We fit out offices and light industrial buildings, and each needs a wall cabinet that splits one feeder into branch circuits behind a main breaker.
We want a 400 A three-phase panelboard with 42 branch spaces.

1. Volume: 2,000 a year. Aim for a works cost below 2,000 dollars without branch breakers.
2. Supply: 480Y/277 V, 60 Hz, four wires, 400 A continuous, 35 kA fault current. UL 67, and UL 50 type 1. Dry rooms up to 25 °C, with no fans to service.
3. The main breaker trips on a lasting 135 % overload and on short circuits, opens even if its handle is held, and can be trip-tested from the front.
4. It takes our stock bolt-on branch breakers: 25.4 mm pitch, number 10-24 line screw, load-end hook about 100 mm from that screw with both seats level. The breaker's neck is 56 mm long, centred 50.5 mm from the screw, and passes the front 69 mm above the seats. Each facing pair draws at most 100 A. Nine spaces are delivered blanked.
5. Feeder: one 500 kcmil or two 250 kcmil cables per phase and neutral, with 152 mm of bending space at the phase lugs. Conduit holes at one end: one of 104.8 mm, one of 43.7, three of 34.9 and seven of 27.8.
6. The neutral carries 400 A and is insulated from the cabinet. Every circuit has its own neutral and earth terminal.
7. Size, with all handles and fittings: at most 700 mm wide, 1,950 high and 240 deep. Mass without branch breakers: at most 100 kg.
8. The door locks, and when shut hides whatever releases the front. With the door open, a hand leaning on the inner front with 100 N must not push metal near live parts.
9. The maker is a switchgear works. Its largest punching press is 60 t, and final assembly is by hand tools.

---

**What the current and the fault ask**

The panel passes √3 × 480 × 400 = 333 kVA. Heat leaves only through still air and sheet steel, so conductor sections matter everywhere. For the fault I take a first peak of 2.1 × 35 = 73.5 kA. Two conductors at a pitch d then push apart with 2·10⁻⁷ × 73,500² / d newtons per metre, and this sizes every bus support. Between bare phases I work to 25.4 mm through air and 50.8 mm over surfaces.

**Forty-two ways in one cabinet**

A single column of 42 breakers is 1,067 mm long. With 597 mm before it for feeder and main breaker, and 152 mm after it, it would fit the height. But it needs 533 mm more of each bus bar, and each connector would feed one breaker. In two facing columns of 21, one connector feeds two. I take two columns: three flat bars run up the middle, 76.2 mm apart, and 21 connectors bring the phases in turn to the centre line, so neighbouring spaces give a multi-pole breaker different phases.

The main breaker can stand in line with the bars or lie across them. In line, its straps would be short and straight, but its case takes 279 mm of height instead of 203 and its lugs face the end wall. Lying across, its lugs face the left gutter, which branch wiring needs anyway. I lay it across and pay with three long straps, two of them stepped. The box becomes 610 × 1,727 × 197 mm. From the lug's end at x = −150 to the wall's inside at −303.5 there are 153.5 mm for the feeder's bend.

**Aluminium where there is room, copper where there is not**

Each bus bar is aluminium, 40 × 10 mm. Beside its first 6.6 mm hole, 334 mm² carry 400 A, or 1.2 A/mm². Before drilling, three bars weigh 2.5 kg. Copper of half the section would weigh 4.1 kg and cost more per kilogram, so the cost aim decides for aluminium, sawn, drilled and tin plated.

The straps are different. They cross each other in a stack of 30.5 mm pitch. Copper 38 × 5 mm leaves 25.5 mm between faces. Aluminium at 1.2 A/mm² would have to be 8.8 mm thick, which leaves 21.7 mm. So the straps are copper, with 180 mm² at their notches (2.2 A/mm²), tinned and epoxy coated.

Between bus bars the fault force is 14.2 kN/m, or 2.2 kN over the 152 mm from brace to brace. Two moulded supports and three braces have ribs beside each bar to take it. Combs hold the straps: 35 kN/m over the 106 mm round the corner between two of them is 3.7 kN.

At the centre, adjacent connectors are only 12.7 mm apart. Seven moulded barriers put 31 mm ribs between them and raise the connectors on bosses 9 mm above the deck, which lengthens the path over the surface.

The neutral bars are aluminium, 30 × 16 mm, on 40 mm insulators. A cross bar ties the two at the far end. Each has 21 wire ways, and the earth bar on the bare back has 44.

**A main breaker of our own**

A bought 400 A breaker would put a large share of the cost aim outside the works, so I design one: three poles at 63.5 mm in a compression-moulded polyester case that stands heat and arcs.

Two springs pull a toggle past centre, so the contacts snap whatever the hand does. The toggle hangs from a cradle held by a catch. Once the catch lets go, the toggle folds even with the handle held. Each contact swings 20.6° at 72 mm radius, a 26 mm gap. The copper arm's smallest section is about 119 mm², at the spring seat: 3.4 A/mm². The line terminal turns back under the contact, so its current opposes the arm's, and a heavy fault throws the arm open before the mechanism moves. Seven steel plates per pole split the arc, and the gas leaves toward the gutter.

For overload, each pole's current passes a manganin heater of about 110 µΩ: 400² × 0.00011 = 17.6 W. A bimetal on it moves 0.024 mm per kelvin. Gap, sear engagement and blade flex use up 2.3 mm, so it trips at a rise of 96 K. I estimate 63 K at 400 A. At 135 % that becomes 63 × 1.35² = 115 K. An armature does the same job for short circuits. A button in the breaker's front pushes the same trip bar.

The mechanism's two side plates and their pins form a ring round the middle phase. In carbon steel the alternating field would heat them, so the plates are stainless.

**A front that comes off only from inside**

Corner screws would be the cheapest way to hold the front, but they stay in reach when the door is locked. Instead, eight clamps behind the trim swing under the lips of two side channels. Their screws sit in a gutter that the shut door covers. The door is flush, on three hinges, with two key-locked latches.

Behind it five steel plates form the dead front, with two windows of 57 × 533 mm. The strip between them is 69 mm wide and 1.5 mm thick. Under 100 N it would bend 19 mm with its ends held and 78 mm with them free. A channel 14 mm deep, welded behind, brings the strip's own bending below 1 mm. The 63 mm band of sheet at its near end would give several millimetres if it were flat, so its edge is folded down into a 10 mm lip. With 20 mm of the sheet beside it, the lip has about 300 mm⁴ and spans 248 mm: 100 × 248³ / (48 × 210,000 × 300) = 0.5 mm.

**What 2,000 a year and a 60 t press allow**

Blanking the trim's outline would take 4,682 × 2 × 0.3 kN/mm² = 2,800 kN, far over the press. Trim, door and dead front are therefore laser blanks, bent where needed. Posts, brackets and connectors are small and come in several per panel, so they earn dies. Box and side rabbets have one section along their whole length and are roll formed, with holes punched in the coil. Barriers, ledges and fillers are injection moulded in flame-retardant plastic, with draft and shut-offs that avoid slides where possible. Lock cylinders, shunts, insulators, bolt cap, conduit fitting and fasteners are bought.

**Putting it together**

Contacts, shunts and heaters are brazed first, before any spring is near the heat. The mechanism is built on one frame plate and closed by the other. It goes into the base with terminals, arc chutes and trip bar, then the cover goes on. Rails, supports, bars and breaker are joined next, followed by straps and combs, barriers, connectors, ledges, neutral and posts. This interior drops over four studs in the box and is held by wing nuts. Dead front, front and the last end wall follow.

**Check against the brief**

1. Volume: the processes suit 2,000 a year. Cost: not costed, so the 2,000 dollars aren't shown until parts and hours are added up; aluminium bars, our own breaker and dies only for small repeated pieces serve it.
2. 400 A continuous in a 25 °C room, 35 kA, UL 67 and UL 50 type 1: to be tested. There are no fans. The left neutral bar reaches 1.7 A/mm² at its wire holes, a short neck to watch in the heat run. UL spacings: 36 mm between bus bars and 25.5 mm between straps. The latter has only 0.1 mm to spare, so a tolerance sum must show that it holds, or the straps' step must grow. One bus bolt's head comes within about 15 mm of the strap above it, and I don't trust the epoxy coat alone there. So a silicone cap covers its head and washer, soft enough to pass the socket's eyes in the straps above. From the cap's rim to the next strap are 25.5 mm. It stays on in the heat run. A main cover that reached over the top strap would leave 22.5 mm to it, and a stiffener of full depth 24.5 mm. So the cover ends 18.6 mm before the strap, and the stiffener is only 8 mm deep at its ends, which leaves 29 and 28 mm. The neutral bars end 18 mm from the lug's bolt: with 20 mm the right one would stand 24.4 mm from the middle strap, and so it stands 26.4 mm away. The path over the surface round the barrier ribs' ends is to be measured.
3. Overload and short-circuit tripping: to be tested. Opening with the handle held and the front test button: provided, to be tested.
4. Branch breakers: met for 42 spaces at 25.4 mm, nine with fillers, and for the hook, 99.5 mm from the 10-24 screw, with level seats 69 mm under the front. The 57 mm windows leave the neck 0.5 mm at each end, which needs a trial fit. A pair's 100 A gives 100 / (7.87 × 3) = 4.2 A/mm² beside a connector's screw hole, to be judged in the heat run. The other 33 need breakers or fillers before power goes on.
5. Feeder: cables met, with lug bores of 22 and 16.5 mm for conductors of 20.7 and 14.6 mm. The phase lugs have 153.5 mm as drawn, 1.5 more than asked; whether box and breaker keep within that has to be worked out. Conduit holes: met, all twelve are in one end wall.
6. Neutral and earth: insulation and terminals met, 42 neutral and 44 earth ways. Its 400 A is part of the heat run.
7. Size: met, 618 of 700 mm wide over the end walls' screw heads, 1,755 of 1,950 high with the conduit fitting, 216 of 240 deep over the door's finger lips. Mass: 85 kg estimated, to be weighed.
8. Locked front: met, as the clamp screws lie 150 mm from the middle and the shut door reaches 169.5. Hand load: to be tested with 100 N at two places. At the branch plate's near end the stiffener stands 28 mm from the top strap and the folded lip 30 mm, and a push takes about a millimetre of that. The main cover's far edge can sink 4.5 mm, until it lies on the breaker's case, and is then still √(18.6² + 18²) = 25.9 mm from that strap, a spare half millimetre that belongs in the tolerance sum too.
9. Press: met for the posts, at about 400 × 2 × 0.3 = 240 of 590 kN; the other dies' forces are still to be worked out. Blanked whole, the breaker pan would take 1,234 × 2.5 × 0.3 = 926 kN, and end walls and straps also pass 60 t, so these must be laser cut too. Hand tools: met for the final assembly, which is screwed; the brazed, welded and riveted groups before it need bench machines.

Two weak spots remain. The frame's tempered pins spread to heads of only 1.25 tenon diameters, so their pull-out needs a test. And the side channels' lips bend easily: 100 N from one clamp already gives 144 MPa over the clamp's width. An M6 screw pulls that much at 0.2 × 6 mm × 100 N = 0.12 N·m, far less than a hand on a screwdriver gives, so a steel stop sleeve stands round each clamp's spring, between gutter and clamp. It is 8 mm long where there are 8.5 mm, so that the clamp still presses on the lip and earths the front. The lip may keep a bend of about that half millimetre, so the clamps need a trial in which the earth path is measured.

design.py (build123d, millimetres) builds the pieces and their assembly, and ends with product, the parts list, where each made piece names the folder of its shop programs. Its other words: bodies: what moves as one, the first standing still; joins: how the copies of a body hold; joints: a tree, each at 0 in the pose drawn; after: joints that move first; holds_by: the pair that keeps a setting, or hand, or load; flexible: thin and springy; stops: copies that meet at the end of a range; loops: pins that close a linkage; followers: pushed along until they touch; springs: their two ends; order: each copy with the way it comes from, and how far; show: about six seconds of the product at work; set: formed after fitting; bends: pressed aside as the other moves; in_place: wound, tied or threaded where it sits; carries: the load of its use; yearly: how many are made in a year; spec: the ratings, loads, sizes and flows of such a product; turn: leaves its place by turning; tools: tool points with their payload. Part 1 of 5:

FILE: design.py
"""400 A three-phase four-wire panelboard with 42 spaces and a main breaker."""

import math

from build123d import *


# ---- Holes and drafts
PILOT_42, CLEAR_42 = 3.3, 4.5  # tapping screw 4.2
PILOT_48, CLEAR_48 = 3.8, 5.3  # tapping screw 4.8
PILOT_55, CLEAR_55 = 4.4, 6.0  # tapping screw 5.5
CLEAR_M4, CLEAR_M6, CLEAR_M8, CLEAR_M10, CLEAR_M12 = 4.5, 6.6, 9, 11, 13.5
CLINCH_M6, CLINCH_M12 = (6, 8.7, 11, 4), (12, 17, 20.6, 8.5)  # thread, shank, body, height
WASHER_M4, WASHER_M6, WASHER_M8, WASHER_M10, WASHER_M12 = (4.3, 9, 1), (6.4, 14, 1.5), (8.4, 18, 2), (10.5, 23, 2.5), (13, 29, 3)  # DIN 6796: bore, outside, thickness
PLAIN_M8 = (8.4, 16, 1.6)  # ISO 7089
PLAY = 0.2  # of pins and plates that move on cut or moulded faces
TIGHT = 0.02  # holes for pressed pins are reamed this much under
GRIP_FIT = 0.06  # interference between sheet steel and mouldings or laminates
DRAFT, DEEP_DRAFT, CAST_DRAFT, SHUT_OFF = 1.5, 0.6, 1, 3
BAR_EDGE, ROOT_R = 1, 0.8  # radii of extruded bars, and at the roots of moulded ribs
WIRE_SCREW_L = 10

# ---- Box, UL 50 type 1
BOX_W, BOX_L, BOX_D, BOX_LIP = 610, 1727, 197, 20
SHEET = 1.5  # 16 gauge as metric stock
MID = BOX_L / 2
WALL_HOLE_D, WALL_HOLE_X, WALL_HOLE_Y = 11, 230, 760
LIP_HOLE_D, LIP_HOLE_PITCH = 10, 533  # for the clip nuts of a screwed front
END_FLANGE, END_SCREW_Y, END_SCREW_Z = 22, 13, (50, 150)
TRADE_075, TRADE_100, TRADE_125, TRADE_350 = 27.8, 34.9, 43.7, 104.8  # UL 50 holes for 3/4, 1, 1-1/4 and 3-1/2 in conduit
FITTING_AT = (143, 86)
CONDUIT_HOLES = {
    TRADE_350: [(-241, 70)],
    TRADE_125: [(-135, 35)],
    TRADE_100: [(-26, 31), (17, 75), (278, 29)],
    TRADE_075: [(-82, 32), (56, 27), (97, 27), (141, 27), (187, 27), (232, 27), FITTING_AT],
}
FITTING_THREAD, FITTING_PITCH, FITTING_STUB, FITTING_BORE = 26.7, 1.814, 12, 21  # 3/4 NPSM
FITTING_AF, FITTING_L, LOCKNUT_H = 38, 28, 4
GROUND_X, GROUND_Y, GROUND_W, GROUND_H, GROUND_L = -262, MID, 14, 16, 490
GROUND_WAYS, GROUND_PITCH, GROUND_STUD_Y, GROUND_BORE, GROUND_BORE_Z = 44, 10, 234, 7, 7
EARTH_X, EARTH_Y, EARTH_L, EARTH_W, EARTH_H, EARTH_STUD_X, GROUND_STUD_L = -255, 560, 56, 20, 25, 19, 35  # the lug for the feeder's earth
EARTH_BORE, EARTH_BORE_Z, EARTH_SCREW, EARTH_SCREW_L = 12, 9, 10, 16  # for a cable to 2/0

# ---- Base rails and bus
PITCH, ROWS, MODULE_ROWS = 25.4, 21, 3
MODULE, MODULES = MODULE_ROWS * PITCH, ROWS // MODULE_ROWS
RAIL_X, RAIL_W, RAIL_H, RAIL_L, RAIL_T, RAIL_TOP = 146, 60, 27, 1510, 2, 30
RAIL_ROW, RAIL_HOLES = 18, 53  # two rows of holes, staggered by half a pitch
RAIL_INNER, RAIL_OUTER = RAIL_X - RAIL_ROW, RAIL_X + RAIL_ROW
STUD_Y, STUD_L, JACK_Y, JACK_L = 738, 50, 700, 45
STANDOFF_D, STANDOFF_WALL, STANDOFF_L = 16, 3, RAIL_TOP - RAIL_T - SHEET
BUS_PITCH, BUS_W, BUS_T, BUS_TOP = 76.2, 40, 10, 59
BUS_BOLT_Y, BUS_L = 527, 760
BUS_END, BUS_NEXT = 20, 40  # bar end 40, DIN 43673: one bolt where the strap crosses, two at the far end for feed-through lugs
BUS_START, BUS_UNDER = BUS_BOLT_Y - BUS_END, BUS_TOP - BUS_T
BUS_SPARE_HOLE = 5
SUPPORT_Y, SUPPORT_L, SUPPORT_W, SUPPORT_WALL = 11.5 * PITCH, 276, 32, 5
SUPPORT_RIB, SUPPORT_RIB_W, SUPPORT_RIB_H, SUPPORT_BOSS, SUPPORT_PILOT_L = 9, 50, 9.5, 14, 14
BRACES, BRACE_PITCH, BRACE_H = 3, 2 * MODULE, 30
LINK_W, LINK_T, LINK_TOP = 12.7, 3, 96  # branch connectors
LINK_TOE, LINK_RISER, LINK_PAD, LINK_CORNER = 90, 48, 18, 4
BRANCH_SCREW_X, BRANCH_THREAD, BRANCH_PITCH = 12.5, 4.83, 1.058  # number 10-24 UNC, for the branch breakers' own screws
BARRIER_W, BARRIER_WALL, BARRIER_SKIRT, BARRIER_R, BARRIER_END_RIB_Y, BARRIER_RIB_L = 88, 2.5, 6, 4, 35.8, 68
BARRIER_RIB, BARRIER_RIB_H, BARRIER_KERB, BARRIER_ROOT_R, WELL_D, WELL_DEPTH = 2, 22, 1.2, 0.7, 6, 9
WELL_WALL, BARRIER_KERB_X, BARRIER_DECK = 1.7, 8, LINK_TOP - LINK_T - BUS_TOP - WELL_DEPTH
LEDGE_IN, LEDGE_WEB, LEDGE_OUT, LEDGE_WALL = 104, 118, 138, 3
LEDGE_TAB_X, LEDGE_TAB_W, LEDGE_TAB_H, LEDGE_HOOK, LEDGE_HOOK_T = 112, 10, 6, 3, 2
LEDGE_GUSSET_T, LEDGE_GUSSET_H = 2.4, 50
POST_ROWS, POST_W, POST_T, POST_WEB_X = (-26, -11, 11, 26), 24, 2, 150  # rows count in pitches from the middle

# ---- Neutral and lugs
NEUTRAL_X, NEUTRAL_W, NEUTRAL_H, NEUTRAL_END, NEUTRAL_TOE = 204, 30, 16, 20, 18  # the toe keeps its distance from the middle strap
NEUTRAL_LUG_ROW, NEUTRAL_FOOT_ROWS, NEUTRAL_FIRST_ROW, NEUTRAL_TIE_ROW = -10.75, (-9.5, 17.5), -8, 19.5
NEUTRAL_BORE, NEUTRAL_BORE_Z = 7, 7
BRACKET_W, BRACKET_T, BRACKET_EDGE = 44, 3, 10
INSULATOR_D, INSULATOR_H, INSULATOR_THREAD_L = 40, 40, 14
NEUTRAL_Z = RAIL_TOP + BRACKET_T + INSULATOR_H
LUG_L, LUG_W, LUG_H, LUG_R, LUG_BORE_Z, LUG_LEAD = 32, 50, 54, 3, 30, 1
LUG_BORES = ((-10.5, 22), (12.5, 16.5))  # place and bore: one 500 kcmil cable, or two of 250 kcmil
LUG_SCREW, LUG_SCREW_L, LUG_BOLT, LUG_CORE, LUG_TAP_L, LUG_CORE_L = 16, 20, 10, 8.5, 16, 18.5
LUG_PIN_X, LUG_PIN_D, LUG_PIN_L, LUG_PIN_OUT = 11, 4, 16, 3.5

# ---- Dead front
FRONT_Z, FRONT_L, PLATE_W, PLATE_SCREW_X = 165, 1547, 300, 135
CHANNEL_IN, CHANNEL_OUT, CHANNEL_LIP, CHANNEL_TOP = 124, 164.5, 156.5, 181
CHANNEL_ROWS = 29
SEAMS, SEAM_GAP = (MID - FRONT_L / 2, 248, 476, 534, 1503, MID + FRONT_L / 2), 0.6  # the main cover's recess ends before the top strap
PLATE_ROWS = (-29, -23, -16, -14, -4, 4, 18, 24, 29)
RECESS_W, RECESS_D, RECESS_LIP_W, RECESS_LIP_D = 243, 16, 226, 14
MAIN_WINDOW, MAIN_WINDOW_W = (-91, 18), 74
WINDOW_X, WINDOW_W = 63, 57
STIFFENER_W, STIFFENER_H, STIFFENER_L = 22, 14, 640
STIFFENER_NOSE_L, STIFFENER_NOSE_H, BRANCH_LIP_D = 30, 8, 10
BUTTON_X, BUTTON_W, BUTTON_H, BUTTON_R = 17, 12, 2, 0.4
BUTTON_PEG, BUTTON_PEG_L, BUTTON_WALL, BUTTON_BEAD = 7, 4, 1.1, 0.1
FILLER_L, FILLER_W, FILLER_H, FILLER_PANEL = 65, 25, 3, (52, 19, 0.8)
FILLER_SKIRT_W, FILLER_SKIRT_H, FILLER_WALL, FILLER_SIDE, FILLER_SLIT = 23, 6, 1.3, 1.6, 18
FILLER_BARB, FILLER_BARB_W, SNAP_PLAY = 0.7, 6, 0.3  # the play has room for the powder coat
FILLERS_LEFT, FILLERS_RIGHT = 7, 2

# ---- Front
TRIM_W = 614
TRIM_T = 2  # 14 gauge as metric stock
TRIM_HOLE_D, TRIM_HOLES = 6, [(-295, -348), (-295, 244)]
OPEN_W, OPEN_L, OPEN_R, DOOR_GAP = 342, 1531, 10, 1.5
DOOR_W, DOOR_L, DOOR_OPEN = OPEN_W - 2 * DOOR_GAP, OPEN_L - 2 * DOOR_GAP, 111
RABBET_IN, RABBET_STEP, RABBET_DROP, RABBET_SLOPE, RABBET_FOOT = 117, 138, 7.5, 70, FRONT_Z
RABBET_RISE, RABBET_OUT, RABBET_LAP, RABBET_L = 178, 196, 16, 1660
END_LEDGE, END_RABBET_FOOT = 11, 174.5
HINGE_PITCH, HINGE_W, HINGE_T, HINGE_R, HINGE_TAB = 663, 52, 2, 24.5, 10
HINGE_X, HINGE_Z, HINGE_PIN = 192, 190, 4
HINGE_BORE = 4.5  # between its holes, an ISO 8750 pin springs open to 4.4 at most
HINGE_SLOT_X, HINGE_SLOT_L = 159, 80
KNUCKLE_X, KNUCKLE_W, KNUCKLE_H, HINGE_PIN_L, CURL_W = (-20, 88), 60, 17, 60, 55
CLAMP_X, CLAMP_PITCH, CLAMP_SCREW_L = 150, 481, 20
CLAMP_W, CLAMP_T, CLAMP_NOSE, CLAMP_R, CLAMP_TAIL, CLAMP_HEEL = 12, 2.5, 11, 3, 24, 7
CLAMP_SLEEVE_BORE, CLAMP_SLEEVE_L = 9.5, 8  # half a millimetre short of the gutter
WELD_NUT_AF, WELD_NUT_H = 10, 5  # DIN 928 M6
REST_X, REST_L, REST_W, REST_H, REST_NOTCH = 240, 45, 20, 14, 6
POUCH_X, POUCH_Y, POUCH_W, POUCH_L, POUCH_T, POUCH_SEAM = 15, 892, 160, 162, 1, 4
CARD_X, CARD_Y, CARD_W, CARD_L, CARD_T = 36, 910, 108, 162, 0.3

# ---- Door latch; its origin is on the door's inner face
LATCH_X, LATCH_Y = -97, 506
LATCH_W, LATCH_L, LATCH_H, LATCH_R = 30, 76, 16, 3
LATCH_GROOVE_W, LATCH_GROOVE_D = 24, 1.5
LATCH_WALL, LATCH_FLOOR, LATCH_BED_L, LATCH_RIM, LATCH_RIM_T, LATCH_BARB = 2, 3, 36, 4, 3.5, 0.7
LATCH_FACE_T, LATCH_SEAT, LATCH_SEAT_R, LATCH_RIB, LATCH_SLIT, LATCH_BARB_W, LATCH_BARB_L = 2, 2.5, 0.7, 1.3, 22, 12, 8
BOLT_Y, BOLT_W, BOLT_H, BOLT_TIP, BOLT_RAMP_L, BOLT_RAMP_H, BOLT_TRAVEL = -10, 15, 7, -23.5, 4, 6, 5
BOLT_PAD_Y, BOLT_PAD_W, BOLT_SPRING_Y, BOLT_SPRING_D, BOLT_SEAT = 27, 14, 13, 5, 2
BOLT_WALL, BOLT_GRIP, BOLT_CORE_Y = 1.6, 6, 18.7
PULL_L, PULL_H, PULL_REACH, PULL_T = 66, 17, 29, 2.5
BOLT_Z = LATCH_FLOOR - LATCH_H
LATCH_ROOM = LATCH_W / 2 - LATCH_WALL
PLUG_D, SHELL_D, SHELL_FLATS, SHELL_L, SHELL_RIM, SHELL_NUT_H = 12, 16, 14, 9, 19, 3
PLUG_GROOVE, PLUG_CLIP_D, PLUG_CLIP_T, PLUG_TAIL = 10, 20, 1.2, 2.3  # DIN 6799
PLUG_CLIP_Z = LATCH_GROOVE_D - LATCH_H - PLAY - PLUG_CLIP_T
STRIKE_W, STRIKE_H, STRIKE_GAP = 19, 9.5, 0.8

# ---- Main breaker. Its origin is on its back, under the middle of the handle slot; points are (x, z), and angles turn about +y.
PAN_T, PAN_L, PAN_CUT_Y, PAN_SCREWS = 2.5, 240, 95, [(-RAIL_OUTER, -23), (-RAIL_OUTER, -15), (RAIL_OUTER, -23), (RAIL_INNER, -14.5)]
PAN_R, LINER_T, LINER_OUT, LINER_TONGUE = 3, 0.5, 16, 160
MAIN_X, MAIN_Y, MAIN_Z = -26, 391, RAIL_TOP + PAN_T + LINER_T
POLE_PITCH = 63.5
POLES, PARTITIONS, OUTER_WALLS = (-POLE_PITCH, 0, POLE_PITCH), (-POLE_PITCH / 2, POLE_PITCH / 2), (-1.5 * POLE_PITCH, 1.5 * POLE_PITCH)
CASE_X, CASE_W, CASE_SPLIT, CASE_H, CASE_FLOOR, CASE_ROOF = (-126, 153), 203, 80, 110, 10, 5
CHAMBER_X, CHAMBER_W, CROSS_WALL = (-87, 109), 53.5, 4
CASE_CORNER, CASE_R, CHAMBER_R, CASE_FILLET, LINE_WAY, TERMINAL_WAY = 6, 3, 2, 1, 38, 32
WALL_SCREW_X, BOSS_SCREW_X, BOSS_SCREW_Y = (-65, 25, 115), (-34, 115), 38
CASE_SCREW_SINK, CASE_SCREW_DEPTH, CASE_BOSS, CASE_RIB = 3.5, 20, 12, 4
BACK_POCKETS, BACK_POCKET_W = ((-120, -93), (-85, -73), (-41, -19), (-3, 27), (43, 106), (116, 147)), 38
POT_W, POT_DEPTH, POT_SINK = 12, 6.5, 0.1
WALL_SEAL_X, SEAL_X, SEAL_W, SEAL_H, PHASE_SLOT_L, PHASE_SLOT_W = (-118, 145), (-50, 138), 3, 4, 11, 2.4
FIN_OUT, FIN_T, FIN_TAB, FIN_SINK, FIN_TAIL_X, FIN_TAIL_H = 30, 2, 5, 4, -53, 40  # phase barriers
MOUNT_SCREW_X, MOUNT_SCREW_DEPTH = (-50, 132), 21
CEILING = CASE_H - CASE_ROOF
SHIELD_WINDOW, LUG_PORT, LOAD_PORT = 76, 12, 26
BEZEL_L, BEZEL_W, BEZEL_H, BEZEL_SLOT, BEZEL_SLOT_R = 75, 70, 9, (60, 46), 2
BEZEL_STEP_X, BEZEL_STEP_H = -52, 5.5
BEZEL_FOOT_X, BEZEL_FOOT_W, BEZEL_FOOT_H, BEZEL_SCREW_X = (-68, 60), 80, 3, (-60, 53)
BEZEL_LIP, BEZEL_BOSS, BEZEL_BOSS_H, BEZEL_PILOT, BEZEL_SCREW_L, SHIELD_PLAY = 4, 10, 7, 3.2, 12, 0.3
GRIP_ROOT, GRIP_TIP, GRIP_R, GRIP_EDGE = (20, 42), (12, 39), 97.5, 1.5
SHIELD_R, SHIELD_T, SHIELD_W, SHIELD_ANGLE = 71, 3, 50, 38
HANDLE_AT, HANDLE_THROW = (0, 44), 12

# Current path
BAR_W, BAR_T, BAR_TOP = 30, 5, BUS_TOP - MAIN_Z
BAR_UNDER = BAR_TOP - BAR_T
LINE_X, LINE_W, LINE_T, LINE_STEP_X, LINE_STEP, LINE_TIP_X = (-124, -44), 36, 4, -84, 60, -72
LINE_UNDER = BAR_TOP - LINE_T
LUG_X, LINE_SCREW_X, LINE_SCREW_L, LINE_RIB_X, LINE_RIB_TOP = -108, (-63, -51), 10, -33, 15
LOAD_X, LOAD_REST_X, LOAD_SCREW_X, LOAD_BOLT_X, LOAD_BOLT_L = (87, 151), (69, 73.5), 118.5, 138, 25
HEATER_X, HEATER_T, HEATER_TOP = (60, 107), 4, 39
HEATER_UNDER = BAR_UNDER - HEATER_T
CONTACT_X, CONTACT_L, CONTACT_W, CONTACT_T = -52, 14, 12, 3
RUNNER_X, RUNNER_W, RUNNER_T = (-79, CONTACT_X - CONTACT_L / 2 - PLAY), 16, 2.5
FLUX_X, FLUX_T = (LINE_TIP_X, LINE_X[1] - PLAY), 4
LOOP_REST_X, LOOP_REST_T = (-70, FLUX_X[1]), LINE_UNDER - FLUX_T - LINE_T - CASE_FLOOR
ARM_T, ARM_HUB, ARM_TAIL, ARM_TAIL_Z, ARM_SLOT = 12, 14, 16, (1, 15), 6
ARM_OUTLINE = [(0, -11), (-49, -11), (-57, 1), (-63, 4), (-64, 6), (-80, 6), (-81, 16), (-59, 16), (-54, 10.5), (-44, 12), (0, 12)]
ARM_BACK, ARM_SPRING_X, ARM_SPRING_Z, ARM_SPRING_D, ARM_SEAT_D = 16, -45, -5, 8, 9.2
SHUNT_W, SHUNT_T, SHUNT_PACKS, SHUNT_PACK_T, SHUNT_END, SHUNT_LOOP_Z = 24, 6, 12, 0.45, 12, 23
STRAP_W, STRAP_T, STRAP_STEP, STRAP_RISER_X, STRAP_LANE_X = 38, 5, 30.5, 137, 184
STRAP_TAB, STRAP_DROP, STRAP_COAT, STRAP_EYE, STRAP_EYE_L = 14, 25, 0.3, 28, 44
COMB_W, COMB_H, COMB_WALL, COMB_END, COMB_SCREW_END = 16, 48, 4, 20.5, 9
COMB_X, COMB_Y = {3: 114, 2: 43}, {3: 491, 2: 425}  # by the number of straps that they hold
COMB_NOTCH, COMB_SCREW_L, COMB_SINK = 2, 45, 17

# Mechanism
CROSSBAR_AT, CROSSBAR_BORE, CROSSBAR_FLATS, CROSSBAR_L = (20, 26), 18, 15, 156
CROSSBAR_D, CROSSBAR_LEAD = CROSSBAR_BORE - PLAY, 2
BUSH_BORE, BAFFLE_D, BAFFLE_T, PLUG_END = 22, 30, 2, 33
CONTACTS_OPEN, WIPE, BLOW_OPEN = 23, 2.4, 10
LOST_MOTION = 0.9  # the toggle drives the crossbar this much further, as the cradle rises to its catch and the pins take up their play
CARRIER_T, CARRIER_HUB, CARRIER_PIN, CARRIER_ROOF = 1.5, 13, (-34, 3), 20
CARRIER_OUTLINE = [(0, -12), (-42, -5), (-50, 4), (-50, 24), (-38, 24), (-38, 14.5), (-34, 12.5), (0, 12)]
CARRIER_W = ARM_T + 2 * PLAY + 2 * CARRIER_T
LEVER_T, TOGGLE_T, TOGGLE_W, PIVOT_D, PIN_D = 3, 2, 11, 5, 4
IMPACT_D, TENON_HEAD, TENON_HEAD_H = 6, 1.5, 0.8  # a spun head is 1.5 tenons across
FRAME_HEAD = 1.25  # on the frame's pins, whose tempered steel spreads less
TENONS = {PIN_D: 3, PIVOT_D: 3.6, IMPACT_D: 4.5}  # of the shoulder rivets
TENON_D = TENONS[PIVOT_D]
UPPER_GAP, LOWER_GAP = LEVER_T + 2 * PLAY, CARRIER_W + 2 * PLAY
TOGGLE_AT, UPPER_L, LOWER_L, HORN_L, KNEE_PIN_L = (2, 79), 30, 23.3, 24, 40
CRADLE_AT, CRADLE_HUB, CRADLE_SWING, CRADLE_TOP, CRADLE_TIP = (-40, 78), 6, 10, 82, 44
CATCH_AT, CATCH_SWING, CATCH_BITE, CATCH_STOP_AT, CATCH_PIN_AT, CATCH_EYE_AT = (50, 66), 12, 3, (42, 46), (59, 83), (73, 75)
CATCH_EYE, CATCH_GAP, LEVER_R = 2.5, 0.6, 0.5  # the gap is the cradle's overtravel on a reset
CRADLE_DIP_X, CRADLE_CROWN, CRADLE_BELLY = (-27, -12), [(-3, 85), (7, 85)], [(44, 76), (43, 66), (39, 66), (34, 72), (8, 70), (-22, 69.5), (-40, 73)]
CATCH_BACK = [(77, 73), (76, 78), (70, 78), (69, 73), (54, 76), (49, 86), (46, 87)]
FRAME_T, FRAME_W, FRAME_R, FRAME_SCREW_X, FRAME_SCREW_Y, FRAME_SCREW_DEPTH = 2, 50.4, 4, (-11, 35.5), 16.5, 8
FRAME_FOOT_X, FRAME_FOOT_Y, FRAME_GAP = (-20, 41), 10.5, FRAME_W - 2 * FRAME_T
FRAME_OUTLINE = [*[(x, 0) for x in FRAME_FOOT_X], (FRAME_FOOT_X[1], 18), (64, 60), (64, 88), (54, 88), (54, 73), (30, 73), (-12, 92.5), (-46, 92.5), (-46, 62), (FRAME_FOOT_X[0], 40)]
STUD_D, STUD_SHOULDER, STUD_EDGE = 7, 3, 0.2
SLEEVE_D, SLEEVE_L = 8, (FRAME_W - LEVER_T) / 2 - FRAME_T - PLAY
YOKE_W, YOKE_HALF, YOKE_EAR, YOKE_EAR_Z, YOKE_TOP, YOKE_PIN_L = 46, 7, 21, (20, 55), 64, 50  # the pins stand out further than the chamber lets them walk
YOKE_SPRING_AT, YOKE_RESET_AT, ON_STOP_R, OFF_STOP_R, OPEN_STOP_X = (0, 55), (16, 50), 44.5, 26, -66
HUB_L, HUB_W, HUB_Z, GRIP_CORE = 21, 36, 61, (8, 30)
STEM_L, STEM_TENON, STEM_HEAD_D = 14, 4.5, 6.5
MAIN_SPRING_D, MAIN_SPRING_Y, ANCHOR_ROOT, ANCHOR_GROOVE_W, PIN_EDGE = 10.8, 15.4, 3.2, 2.4, 0.3

# Trip unit and arc chutes
TRIP_AT, TRIP_D, TRIP_SWING = (84, CASE_SPLIT), 10, 8
PADDLE_W, PADDLE_L, PADDLE_T = 24, 29, 3
SEAR_DROP, SEAR_H, SEAR_W, SEAR_T, SEAR_RIVET, SEAR_RIVET_Y = 12, 7.5, 22, 1, 2, 7
TRIP_TAB_L, TRIP_TAB_W, TRIP_SPRING_X, TRIP_PEG = 17, 10, 12, 4.5
TEST_X, TEST_Y, TEST_PIN_Y, TEST_TRAVEL, TEST_POINT, TEST_ARM_L = 40.75, 43, 33.5, 4.5, 1, 47  # the push-to-trip button
TEST_W, TEST_HEAD, TEST_PIN, TEST_STEM, TEST_GUIDE, TEST_WELL, TEST_WALL = 7, 3, 4.5, 4, 4.6, 17, 3
BIMETAL_X, BIMETAL_W, BIMETAL_T, BIMETAL_SHOULDER, BIMETAL_TOP, BIMETAL_TAB, BIMETAL_FOOT = 70, 24, 1.5, 61, 75, 8, 13
BIMETAL_RIVETS, BIMETAL_GAP, SMALL_RIVET = [(77, -6), (77, 6)], 0.8, 3
CALIBRATION_Y, CALIBRATION_DROP, CALIBRATION_D, CALIBRATION_L, CALIBRATION_BOSS, CALIBRATION_BOSS_L, CALIBRATION_PORT = 8, 9, 4, 20, 9, 8, 3.5
PIVOT_HOLE, SMALL_RIVET_HOLE = PIVOT_D + PLAY / 2, SMALL_RIVET + PLAY / 2
MAGNET_X, MAGNET_T, CHEEK_X, CHEEK_T = (87, 107), 3, (69, 83), 1.5
ARMATURE_AT, ARMATURE_RISE, ARMATURE_T, ARMATURE_SWING, ARMATURE_EAR = (78, 32), 7, 2.5, 13, 5
MAGNET_W, CHEEK_W, MAGNET_RIVET_X = BAR_W + 4 * MAGNET_T, BAR_W + 4 * CHEEK_T, sum(MAGNET_X) / 2
ARMATURE_W, ARMATURE_Z = CHEEK_W + 4 * ARMATURE_T, ARMATURE_AT[1] + ARMATURE_RISE
FINGER_X, FINGER_TOP, FINGER_W, FINGER_NOTCH = 81, 55, 16, 26
CHUTE_X, CHUTE_W, CHUTE_T, CHUTE_SHOULDER, CHUTE_SINK = (-84, -50), 44, 2, (-63, 81.5), 2
SPLITTERS, SPLITTER_Z, SPLITTER_PITCH, SPLITTER_T, SPLITTER_TAB, SPLITTER_HEAD, SPLITTER_HEAD_H = 7, 35, 7, 2, 16, 17.5, 1.5
SPLITTER_X, SPLITTER_NOTCH = (-77, CHUTE_X[1]), [(-49, 9), (-62, 8), (-68, 0), (-62, -8), (-49, -9)]
VENT_W, VENT_SLOT, VENT_WEB, VENT_ROWS = 50, (16, 4), 3, 9
HOOD_X, HOOD_TOP, HOOD_ROOF, HOOD_EAR, HOOD_EAR_Z, HOOD_SLOT_W, HOOD_SLOT_TOP = (-49.5, -46.5), 84.5, 2.7, 1.3, 50, 13.4, 77
HOOD_WALL_X = (-62, -58)  # the cover's wall that comes down on the hood's roof


def turned(point, angle, about=(0, 0)):
    """A point (x, z), given from a pivot, after the pivot has turned about +y."""
    c, s = math.cos(math.radians(angle)), math.sin(math.radians(angle))
    return (about[0] + point[0] * c + point[1] * s, about[1] - point[0] * s + point[1] * c)


def less(a, b):
    return (a[0] - b[0], a[1] - b[1])


def heading(a, b):
    return math.degrees(math.atan2(b[1] - a[1], b[0] - a[0]))


def knee(pin):
    """Where the toggle's links meet, for this place of the carrier's rivet."""
    span = math.dist(TOGGLE_AT, pin)
    spread = math.degrees(math.acos((UPPER_L**2 + span**2 - LOWER_L**2) / (2 * UPPER_L * span)))
    return turned((UPPER_L, 0), -heading(TOGGLE_AT, pin) - spread, TOGGLE_AT)


def spaced(count, pitch):
    return [(k - (count - 1) / 2) * pitch for k in range(count)]


def corners(x, y):
    return [(i * x, j * y) for i in SIDES for j in SIDES]


def row_y(row):
    return MID + row * PITCH


def slope(angle):
    return math.tan(math.radians(angle))


SIDES = (-1, 1)
UP, DOWN = (Align.CENTER, Align.CENTER, Align.MIN), (Align.CENTER, Align.CENTER, Align.MAX)
CUT = Mode.SUBTRACT
PHASES, HINGES = spaced(3, BUS_PITCH), spaced(3, HINGE_PITCH)
CLAMP_YS = spaced(4, CLAMP_PITCH)
BUS_BOLTS = (BUS_L - BUS_END - BUS_NEXT, BUS_L - BUS_END)
BUS_FEET, BUS_TAPS, BUS_SPARES = ([MID - BUS_START + y for y in ys] for ys in (spaced(2, 2 * SUPPORT_Y), spaced(ROWS, PITCH), spaced(ROWS - 1, PITCH)))
SUPPORT_H, SUPPORT_SEATS = BUS_UNDER - RAIL_TOP, [(x, 0) for x in PHASES]
NEUTRAL_BOLTS = [row * PITCH for row in (*NEUTRAL_FOOT_ROWS, NEUTRAL_TIE_ROW)]
NEUTRAL_WAYS = [(NEUTRAL_FIRST_ROW + k) * PITCH for k in range(ROWS)]
NEUTRAL_LUG_Y = NEUTRAL_LUG_ROW * PITCH
GROUND_STUDS, EARTH_STUDS = [(GROUND_X, GROUND_Y + s * GROUND_STUD_Y) for s in SIDES], [(EARTH_X + s * EARTH_STUD_X, EARTH_Y) for s in SIDES]
CLAMP_Z, GUTTER_Z = CHANNEL_TOP - SHEET, BOX_D - RABBET_DROP
BOSS_SCREWS = [(x, s * BOSS_SCREW_Y) for x in BOSS_SCREW_X for s in SIDES]
CASE_SCREWS = BOSS_SCREWS + [(x, y) for x in WALL_SCREW_X for y in OUTER_WALLS]
SEALS = ((WALL_SEAL_X, OUTER_WALLS), (SEAL_X, PARTITIONS))
FRAME_SCREWS = [(x, s * FRAME_SCREW_Y) for x in FRAME_SCREW_X for s in SIDES]
MOUNT_SCREWS = [(x, y) for x in MOUNT_SCREW_X for y in PARTITIONS]
LINE_SCREWS = [(x, y) for y in POLES for x in LINE_SCREW_X]
COMB_L = {straps: (straps - 1) * STRAP_STEP + 2 * COMB_END for straps in COMB_X}
COMB_SCREWS = {straps: [(s * (length / 2 - COMB_SCREW_END), 0) for s in SIDES] for straps, length in COMB_L.items()}
SEAR_RIVETS = [(s * SEAR_RIVET_Y, -SEAR_DROP - SEAR_H / 2) for s in SIDES]
CALIBRATIONS = [(y + CALIBRATION_Y, -CALIBRATION_DROP) for y in POLES]
ARM_OPEN, ARM_LIFT, ARM_SLOT_PLAY = CONTACTS_OPEN - WIPE, WIPE + BLOW_OPEN, math.degrees((ARM_SLOT - PIVOT_D) / 2 / math.hypot(*CARRIER_PIN))
ARM_SLOT_ENDS = [turned(CARRIER_PIN, angle) for angle in (WIPE - ARM_SLOT_PLAY, ARM_SLOT_PLAY - BLOW_OPEN)]
SHUNT_ON_ARM = (CROSSBAR_AT[0] + ARM_TAIL + SHUNT_T / 2, CROSSBAR_AT[1] + (sum(ARM_TAIL_Z) - SHUNT_END) / 2)
SHUNT_ON_HEATER = (HEATER_X[0] - SHUNT_T / 2, HEATER_TOP - SHUNT_END)
LINK_PIN_AT = turned(CARRIER_PIN, CONTACTS_OPEN, CROSSBAR_AT)
# At ON the toggle stops 12 degrees short of straight, so that the contact springs help to open it.
KNEE_ON, KNEE_OFF = knee(turned(CARRIER_PIN, -LOST_MOTION, CROSSBAR_AT)), knee(LINK_PIN_AT)
TOGGLE_SWING = heading(TOGGLE_AT, KNEE_OFF) - heading(TOGGLE_AT, KNEE_ON)
STEM_TIP = GRIP_CORE[0] - 2 * STEM_L * slope(SHUT_OFF)
SPRING_PIN_AT, RESET_PIN_AT = (turned(p, HANDLE_THROW, HANDLE_AT) for p in (YOKE_SPRING_AT, YOKE_RESET_AT))
# The kicker pin stops handle and toggle at ON; on a trip it folds the toggle and stops the cradle.
KICKER_AT = turned((-YOKE_HALF - IMPACT_D / 2, ON_STOP_R), -HANDLE_THROW, HANDLE_AT)
OFF_STOP_AT = turned((YOKE_EAR + PIN_D / 2, OFF_STOP_R), HANDLE_THROW, HANDLE_AT)
OPEN_STOP_AT = turned((OPEN_STOP_X, ARM_BACK + IMPACT_D / 2), ARM_OPEN, CROSSBAR_AT)
FRAME_RIVETS = {PIN_D: [OFF_STOP_AT, CATCH_STOP_AT, CATCH_PIN_AT], PIVOT_D: [CRADLE_AT, CATCH_AT], IMPACT_D: [KICKER_AT, OPEN_STOP_AT]}
ARM_SPRING_ENDS = turned((ARM_SPRING_X, ARM_SPRING_Z), ARM_OPEN, CROSSBAR_AT), turned((ARM_SPRING_X, CARRIER_ROOF), CONTACTS_OPEN, CROSSBAR_AT)
TRIP_SPRING_ENDS = (TRIP_AT[0] + TRIP_SPRING_X, CASE_SPLIT + PADDLE_T / 2), (TRIP_AT[0] + TRIP_SPRING_X, CEILING)
TEST_SPRING_ENDS = (TEST_X, CASE_H - TEST_WELL), (TEST_X, CASE_H - TEST_HEAD)
ARMATURE_SPRING_ENDS = (MAGNET_RIVET_X, BAR_TOP), (MAGNET_RIVET_X, ARMATURE_Z)
BOLT_SPRING_X = (-PLUG_D / 2 - BOLT_SEAT, LATCH_ROOM)

# ---- Coil springs: wire, outside, active coils, free length, fitted length, ends
# The lengths of hooked springs count between their anchors' centres
# The toggle snaps over both ways up to a pin friction of 0.25, and each contact presses with 28 to 29 N.
# A welded contact keeps the knee on the ON side of the handle, which then springs back from OFF with 0.5 N m.
SPRINGS = {
    "Clamp spring": (0.8, 9, 3, 16, GUTTER_Z - SHEET - CLAMP_Z, "closed"),
    "Bolt spring": (0.45, BOLT_SPRING_D, 14, 27, BOLT_SPRING_X[1] - BOLT_SPRING_X[0], "closed"),
    "Main spring": (2.1, MAIN_SPRING_D, 15, 41, math.dist(KNEE_OFF, SPRING_PIN_AT), "hooks"),
    "Contact spring": (1.2, ARM_SPRING_D, 11, 33, math.dist(*ARM_SPRING_ENDS), "closed"),
    "Catch spring": (0.6, 5.5, 8, 14, math.dist(CATCH_PIN_AT, CATCH_EYE_AT), "hooks"),
    "Trip spring": (0.6, 7.5, 10, 34, math.dist(*TRIP_SPRING_ENDS), "closed"),
    "Button spring": (0.5, 6.5, 7, 20, math.dist(*TEST_SPRING_ENDS), "closed"),
    "Armature spring": (0.7, 8, 7, 23, math.dist(*ARMATURE_SPRING_ENDS), "closed"),
}


# ---- Sketches and features that many pieces share


def discs(plane, d, places):
    with BuildSketch(plane) as sketch:
        with Locations(*places):
            Circle(d / 2)
    return sketch.sketch


def patch(z, xs, width, ys=(0,), radius=0):
    """Level rectangles from xs[0] to xs[1], one about each y."""
    with BuildSketch(Plane.XY.offset(z)) as sketch:
        with Locations(*[(sum(xs) / 2, y) for y in ys]):
            if radius:
                RectangleRounded(abs(xs[1] - xs[0]), width, radius)
            else:
                Rectangle(abs(xs[1] - xs[0]), width)
    return sketch.sketch


def oblong(plane, a, b, width):
    """A slot about the centres of its two ends."""
    with BuildSketch(plane) as sketch:
        SlotCenterPoint(((a[0] + b[0]) / 2, (a[1] + b[1]) / 2), b, width)
    return sketch.sketch


def about(x, length):
    return (x - length / 2, x + length / 2)


def profile(plane, points, radius=0):
    with BuildSketch(plane) as sketch:
        with BuildLine():
            Polyline(*points, close=True)
        make_face()
        if radius:
            fillet(sketch.vertices(), radius)
    return sketch.sketch


def lever(outlines, hubs, radius):
    """Outlines and round hubs (place, radius) as one upright sketch, with all its corners rounded."""
    with BuildSketch(Plane.XZ) as sketch:
        for points in outlines:
            add(profile(Plane.XY, points))
        for place, hub in hubs:
            with Locations(place):
                Circle(hub)
        kinks = [v for v in sketch.vertices() if Vector.cross(*(e.tangent_at(Vector(v)) for e in sketch.edges() if v in e.vertices())).length > 0.01]
        fillet(kinks, radius)
    return sketch.sketch


def bar_section(plane, width, height, radius=BAR_EDGE):
    with BuildSketch(plane) as sketch:
        RectangleRounded(width, height, radius, align=(Align.CENTER, Align.MIN))
    return sketch.sketch


def hexagon(z, across, places=((0, 0),)):
    with BuildSketch(Plane.XY.offset(z)) as sketch:
        with Locations(*places):
            RegularPolygon(across / 2, 6, major_radius=False)
    return sketch.sketch


def strip(plane, start, way, moves, t):
    """The section of a bent strip. Its middle line leaves start at the angle way; a move is a length, or (angle to the left, inside radius)."""
    with BuildSketch(plane) as sketch:
        with BuildLine():
            tips = []
            for side in SIDES:
                angle = way
                first = at = turned((0, side * t / 2), -angle, start)
                for move in moves:
                    if isinstance(move, tuple):
                        centre = turned((0, math.copysign(move[1] + t / 2, move[0]) - side * t / 2), -angle, at)
                        half, to = (turned(less(at, centre), -move[0] * share, centre) for share in (0.5, 1))
                        ThreePointArc(at, half, to)
                        angle += move[0]
                    else:
                        to = turned((move, 0), -angle, at)
                        Line(at, to)
                    at = to
                tips.append((first, at))
            for pair in zip(*tips):
                Line(*pair)
        make_face()
    return sketch.sketch


def folds(points, t, radius):
    """The flats and bends of a strip whose middle line has these corners."""
    ways = [heading(a, b) for a, b in zip(points, points[1:])]
    bends = [0, *((b - a + 180) % 360 - 180 for a, b in zip(ways, ways[1:])), 0]
    setbacks = [(radius + t / 2) * slope(abs(bend) / 2) for bend in bends]
    moves = []
    for k in range(len(ways)):
        moves += [math.dist(points[k], points[k + 1]) - setbacks[k] - setbacks[k + 1], (bends[k + 1], radius)]
    return moves[:-1]


def folded(plane, points, t, radius=None):
    """A sheet section along the corners of its middle line, bent at one thickness unless a radius is given."""
    return strip(plane, points[0], heading(*points[:2]), folds(points, t, radius or t), t)


def trough(plane, width, back, rim, t):
    """A U section by its outside: its width, and the heights of its back and of its rim."""
    x, z = (width - t) / 2, back + math.copysign(t / 2, rim - back)
    return folded(plane, [(-x, rim), (-x, z), (x, z), (x, rim)], t)


def drafted(sketch, height, angle, radius=0):
    """A block that narrows by this draft angle as it leaves its sketch, on either side of it. The radius rounds its far end."""
    plane = Plane(sketch.faces()[0])
    with BuildPart() as block:
        for face in sketch.faces():
            with BuildPart() as prism:
                extrude(face, height)
                draft([f for f in prism.faces() if abs(f.normal_at().dot(plane.z_dir)) < 0.5], plane, angle * math.copysign(1, height))
                if radius:
                    fillet(prism.faces().sort_by(Axis(plane.origin, plane.z_dir * height))[-1].edges(), radius)
    return block.part


def roots(builder, *levels):
    """The sharp inside edges of a piece: all of them, or those at these heights."""
    normals = {}
    for face in builder.faces():
        for edge in face.edges():
            if not levels or min(abs((edge @ 0.5).Z - z) for z in levels) < 0.01:
                normals.setdefault(edge, []).append(face.normal_at(edge @ 0.5))
    kinks = {edge: pair[0] - pair[-1] for edge, pair in normals.items()}
    return ShapeList(edge for edge, kink in kinks.items() if kink.length > 0.5 and builder.part.is_inside(edge @ 0.5 + kink * 0.02))


# ---- Box


def make_box():
    x, low, high, lip = (BOX_W - SHEET) / 2, SHEET / 2, BOX_D - SHEET / 2, BOX_W / 2 - BOX_LIP
    with BuildPart() as box:
        extrude(folded(Plane.XZ, [(-lip, high), (-x, high), (-x, low), (x, low), (x, high), (lip, high)], SHEET), MID, both=True)
        extrude(discs(Plane.XY, WALL_HOLE_D, corners(WALL_HOLE_X, WALL_HOLE_Y)), SHEET, mode=CUT)
        extrude(discs(Plane.XY, 6, [(x, y - MID) for x, y in GROUND_STUDS + EARTH_STUDS]), SHEET, mode=CUT)  # clinch studs M6
        extrude(discs(Plane.YZ, CLEAR_48, [(s * (MID - END_SCREW_Y), z) for s in SIDES for z in END_SCREW_Z]), BOX_W, both=True, mode=CUT)
        extrude(discs(Plane.XY.offset(BOX_D), PILOT_48, TRIM_HOLES), -SHEET, mode=CUT)
        extrude(discs(Plane.XY.offset(BOX_D), LIP_HOLE_D, [(x, y) for x in spaced(2, BOX_W - BOX_LIP) for y in spaced(4, LIP_HOLE_PITCH)]), -SHEET, mode=CUT)
    return box.part


def make_blank_end_wall():
    x, y, bend = BOX_W / 2 - 1.5 * SHEET, SHEET / 2, 2 * SHEET + 0.5
    low, high = 1.5 * SHEET, BOX_D - SHEET / 2
    with BuildPart() as wall:
        extrude(folded(Plane.XY.offset(SHEET + bend), [(-x, END_FLANGE), (-x, y), (x, y), (x, END_FLANGE)], SHEET), BOX_D - SHEET - 2 * bend, dir=(0, 0, 1))
        extrude(folded(Plane.YZ, [(END_FLANGE, low), (y, low), (y, BOX_D / 2)], SHEET), BOX_W / 2 - SHEET - bend, both=True)
        extrude(folded(Plane.YZ, [(END_FLANGE, high), (y, high), (y, BOX_D / 2)], SHEET), BOX_W / 2 - BOX_LIP - 1, both=True)
        extrude(discs(Plane.YZ, PILOT_48, [(END_SCREW_Y, z) for z in END_SCREW_Z]), BOX_W, both=True, mode=CUT)
    return wall.part


def make_conduit_end_wall():
    with BuildPart() as wall:
        add(make_blank_end_wall())
        for d, places in CONDUIT_HOLES.items():
            extrude(discs(Plane.XZ, d, places), SHEET, both=True, mode=CUT)
    return wall.part


def make_ground_bar():
    ways = spaced(GROUND_WAYS, GROUND_PITCH)
    with BuildPart() as bar:
        extrude(bar_section(Plane.XZ, GROUND_W, GROUND_H), GROUND_L / 2, both=True)
        extrude(discs(Plane.YZ, GROUND_BORE, [(y, GROUND_BORE_Z) for y in ways]), GROUND_W, both=True, mode=CUT)
        extrude(discs(Plane.XY.offset(GROUND_BORE_Z), 6, [(0, y) for y in ways]), GROUND_H, mode=CUT)  # M6
        extrude(discs(Plane.XY, CLEAR_M6, [(0, s * GROUND_STUD_Y) for s in SIDES]), GROUND_H, mode=CUT)
    return bar.part


def make_ground_lug():
    with BuildPart() as lug:
        extrude(bar_section(Plane.YZ, EARTH_W, EARTH_H), EARTH_L / 2, both=True)
        extrude(discs(Plane.XZ, EARTH_BORE, [(0, EARTH_BORE_Z)]), EARTH_W, both=True, mode=CUT)
        extrude(discs(Plane.XY.offset(EARTH_BORE_Z), EARTH_SCREW, [(0, 0)]), EARTH_H, mode=CUT)  # M10
        extrude(discs(Plane.XY, CLEAR_M6, [(s * EARTH_STUD_X, 0) for s in SIDES]), EARTH_H, mode=CUT)
    return lug.part


# ---- Interior


def make_base_rail():
    with BuildPart() as rail:
        extrude(trough(Plane.XZ, RAIL_W, 0, -RAIL_H, RAIL_T), RAIL_L / 2, both=True)
        rows = [(RAIL_ROW, y) for y in spaced(RAIL_HOLES, PITCH)] + [(-RAIL_ROW, y) for y in spaced(RAIL_HOLES - 1, PITCH)]
        extrude(discs(Plane.XY, PILOT_48, rows), -RAIL_T, mode=CUT)
        extrude(discs(Plane.XY, CLEAR_M8, [(0, s * STUD_Y) for s in SIDES]), -RAIL_T, mode=CUT)
        extrude(discs(Plane.XY, CLINCH_M6[1], [(0, s * JACK_Y) for s in SIDES]), -RAIL_T, mode=CUT)
    return rail.part


def saddle_ribs(high):
    return [x + s * ((BUS_W + SUPPORT_RIB) / 2 + PLAY - high * slope(DRAFT)) for x in PHASES for s in SIDES]


def bus_saddle(high):
    """Its ribs hold the bars at their pitch in a short circuit, and run on past its sides to lengthen the creepage."""
    ribs, wall = saddle_ribs(high), SUPPORT_WALL
    with BuildPart() as saddle:
        extrude(patch(0, (ribs[0], ribs[-1]), SUPPORT_W), high, taper=DRAFT)
        for x in ribs:
            extrude(patch(0, about(x, SUPPORT_RIB), SUPPORT_RIB_W, radius=3), high + SUPPORT_RIB_H, taper=DRAFT)
        fillet(saddle.edges().group_by(Axis.Z)[-1], 1.5)
        for left, right in zip(ribs, ribs[1:]):
            add(drafted(patch(0, (left + wall / 2, right - wall / 2), SUPPORT_W - 2 * wall, radius=3), high - wall, DRAFT, CASE_FILLET), mode=CUT)
    return saddle.part


def make_bus_support():
    with BuildPart() as support:
        add(bus_saddle(SUPPORT_H))
        for side in SIDES:
            extrude(patch(0, (side * saddle_ribs(SUPPORT_H)[-1], side * SUPPORT_L / 2), SUPPORT_W, radius=4), SUPPORT_WALL, taper=DRAFT)
        add(drafted(discs(Plane.XY.offset(SUPPORT_H - SUPPORT_WALL), SUPPORT_BOSS, SUPPORT_SEATS), SUPPORT_WALL + 1 - SUPPORT_H, DRAFT))
        add(drafted(discs(Plane.XY.offset(SUPPORT_H), PILOT_55, SUPPORT_SEATS), -SUPPORT_PILOT_L, DEEP_DRAFT), mode=CUT)
        extrude(discs(Plane.XY, CLEAR_48, [(s * RAIL_INNER, 0) for s in SIDES]), SUPPORT_WALL, mode=CUT)
    return support.part


def make_bus_brace():
    """Hangs under the outer bars, and takes 2.2 kN at the rated fault. The middle hole clears a connector's screw."""
    with BuildPart() as brace:
        add(bus_saddle(BRACE_H))
        add(drafted(discs(Plane.XY.offset(BRACE_H - SUPPORT_WALL), CLEAR_M6, SUPPORT_SEATS), SUPPORT_WALL, -DEEP_DRAFT), mode=CUT)
    return brace.part


def make_bus_bar():
    with BuildPart() as bar:
        extrude(bar_section(Plane.XZ, BUS_W, BUS_T), BUS_L, dir=(0, 1, 0))
        for d, ys in ((CLINCH_M12[1], [BUS_END]), (CLEAR_M12, BUS_BOLTS), (CLEAR_M6, BUS_FEET), (BUS_SPARE_HOLE, BUS_SPARES), (6, BUS_TAPS)):
            extrude(discs(Plane.XY, d, [(0, y) for y in ys]), BUS_T, mode=CUT)
    return bar.part


def make_outer_connector():
    low, high = LINK_T / 2, LINK_TOP - BUS_TOP - LINK_T / 2
    with BuildPart() as link:
        extrude(folded(Plane.XZ, [(LINK_TOE, low), (LINK_RISER, low), (LINK_RISER, high), (-LINK_PAD, high)], LINK_T), LINK_W / 2, both=True)
        chamfer(link.edges().filter_by(Axis.Z).group_by(Axis.X)[0], LINK_CORNER)
        extrude(discs(Plane.XY, CLEAR_M6, [(BUS_PITCH, 0)]), LINK_T, mode=CUT)
        extrude(discs(Plane.XY.offset(high), BRANCH_THREAD, [(s * BRANCH_SCREW_X, 0) for s in SIDES]), LINK_T, both=True, mode=CUT)  # 10-24
    return link.part


def make_centre_connector():
    with BuildPart() as link:
        extrude(patch(0, about(0, 2 * LINK_PAD), LINK_W), LINK_T)
        chamfer(link.edges().filter_by(Axis.Z), LINK_CORNER)
        fillet(link.edges().filter_by(Axis.Z), LINK_T / 2)
        extrude(discs(Plane.XY, CLEAR_M6, [(0, 0)]), LINK_T, mode=CUT)
        extrude(discs(Plane.XY, BRANCH_THREAD, [(s * BRANCH_SCREW_X, 0) for s in SIDES]), LINK_T, mode=CUT)  # 10-24
    return link.part

def make_ring(bore, outside, length):
    with BuildPart() as ring:
        Cylinder(outside / 2, length, align=UP)
        Cylinder(bore / 2, length, align=UP, mode=CUT)
    return ring.part


def make_rail_standoff():
    return make_ring(STANDOFF_D - 2 * STANDOFF_WALL, STANDOFF_D, STANDOFF_L)


def make_connector_spacer():
    return make_ring(CLEAR_M6, LINK_W, LINK_TOP - LINK_T - BUS_TOP)


def barrier_room():
    """The barrier's hollow, and the notches for the bar."""
    high, wall = BARRIER_DECK, BARRIER_WALL
    with BuildPart() as room:
        add(drafted(patch(-BARRIER_SKIRT, about(0, BARRIER_W - 2 * wall), MODULE - PLAY - 2 * wall, radius=BARRIER_R - wall), high + BARRIER_SKIRT - wall, DEEP_DRAFT, 0.8))
        extrude(patch(-BARRIER_SKIRT, about(0, BUS_W + 4 * PLAY), 2 * MODULE), BARRIER_SKIRT, taper=SHUT_OFF)
    return room.part


def make_branch_barrier():
    """A saddle astride the middle bar. Its three connectors lie between kerbs, on bosses whose shut wells take the tips of the breakers' screws.
    Its ribs part the poles, and end short of the breakers' cases. Bosses and ribs give 2 in of creepage between phases, to UL 67."""
    high, length, rows = BARRIER_DECK, MODULE - PLAY, spaced(MODULE_ROWS, PITCH)
    deck, ribs = Plane.XY.offset(high), spaced(MODULE_ROWS - 1, PITCH) + spaced(2, 2 * BARRIER_END_RIB_Y)
    kerb_ends = [-BARRIER_END_RIB_Y, *(end for y in rows for end in about(y, LINK_W + 4 * PLAY)), BARRIER_END_RIB_Y]
    wells = [(s * BRANCH_SCREW_X, y) for s in SIDES for y in rows]
    with BuildPart() as barrier:
        extrude(patch(-BARRIER_SKIRT, about(0, BARRIER_W), length, radius=BARRIER_R), high + BARRIER_SKIRT, taper=DEEP_DRAFT)
        add(barrier_room(), mode=CUT)
        add(drafted(patch(high, about(0, BARRIER_RIB_L), BARRIER_RIB, ribs, 0.9), WELL_DEPTH + BARRIER_RIB_H, DEEP_DRAFT))
        for side in SIDES:
            for start, end in zip(kerb_ends[::2], kerb_ends[1::2]):
                add(drafted(patch(high, about(side * BARRIER_KERB_X, BARRIER_RIB), end - start, [(start + end) / 2], 0.5), WELL_DEPTH + BARRIER_KERB, DEEP_DRAFT))
        add(drafted(discs(deck.offset(WELL_DEPTH), WELL_D + 2 * WELL_WALL, wells), -WELL_DEPTH, -DRAFT))
        fillet(roots(barrier, high), BARRIER_ROOT_R)
        add(drafted(discs(deck.offset(WELL_DEPTH), WELL_D, wells), -WELL_DEPTH, DRAFT, 0.8), mode=CUT)
        extrude(discs(deck, LINK_W + PLAY, [(0, 0)]), -BARRIER_WALL, mode=CUT)
    return barrier.part


def ledge_section():
    high, half = LINK_TOP - RAIL_TOP, LEDGE_WALL / 2
    lean = (high - LEDGE_WALL) * slope(DRAFT)
    return folded(Plane.XZ, [(LEDGE_OUT, half), (LEDGE_WEB + half, half), (LEDGE_WEB + half - lean, high - half), (LEDGE_IN, high - half)], LEDGE_WALL, 1)


def ledge_windows():
    """The steel that forms the hooks' undersides passes the ledge here."""
    window = patch(LINK_TOP - RAIL_TOP - LEDGE_WALL, (LEDGE_TAB_X - LEDGE_HOOK - 1, LEDGE_TAB_X), LEDGE_TAB_W + 2, spaced(MODULE_ROWS, PITCH))
    return drafted(window, LEDGE_WALL + LEDGE_TAB_H - LEDGE_HOOK_T, SHUT_OFF)


def make_breaker_ledge():
    """Carries the load ends of three branch breakers, which hook under its tabs."""
    high, length, wall, tabs = LINK_TOP - RAIL_TOP, MODULE - PLAY, LEDGE_WALL, spaced(MODULE_ROWS, PITCH)
    with BuildPart() as ledge:
        extrude(patch(wall, (LEDGE_IN, LEDGE_OUT), LEDGE_GUSSET_T, tabs), LEDGE_GUSSET_H, taper=DEEP_DRAFT)
        extrude(profile(Plane.XZ, [(LEDGE_WEB + 1, wall), (LEDGE_OUT - 1, wall), (LEDGE_WEB + 1, LEDGE_GUSSET_H)]), length, both=True, mode=Mode.INTERSECT)
        extrude(ledge_section(), length / 2, both=True)
        fillet(roots(ledge), ROOT_R)
        extrude(patch(0, (0, 2 * LEDGE_OUT), length), high, taper=DEEP_DRAFT, mode=Mode.INTERSECT)
        add(drafted(patch(high, (LEDGE_TAB_X - LEDGE_HOOK, LEDGE_TAB_X + LEDGE_HOOK_T), LEDGE_TAB_W, tabs, 0.8), LEDGE_TAB_H, DRAFT))
        fillet(roots(ledge, high), ROOT_R)
        add(ledge_windows(), mode=CUT)
        extrude(discs(Plane.XY, CLEAR_48, [(RAIL_INNER, PITCH / 2)]), wall, mode=CUT)
        add(drafted(discs(Plane.XY, PILOT_48 - PLAY, [(RAIL_INNER, -PITCH / 2)]), -wall, DRAFT))  # locating pin
    return ledge.part


def make_post():
    low, high = POST_T / 2, FRONT_Z - 2 * SHEET - RAIL_TOP - POST_T / 2
    with BuildPart() as post:
        extrude(folded(Plane.XZ, [(RAIL_X + RAIL_W / 2, low), (POST_WEB_X, low), (POST_WEB_X, high), (CHANNEL_IN, high)], POST_T), POST_W / 2, both=True)
        extrude(discs(Plane.XY, CLEAR_48, [(RAIL_OUTER, 0)]), POST_T, mode=CUT)
        extrude(discs(Plane.XY.offset(high), PILOT_48, [(PLATE_SCREW_X, 0)]), POST_T, both=True, mode=CUT)
    return post.part
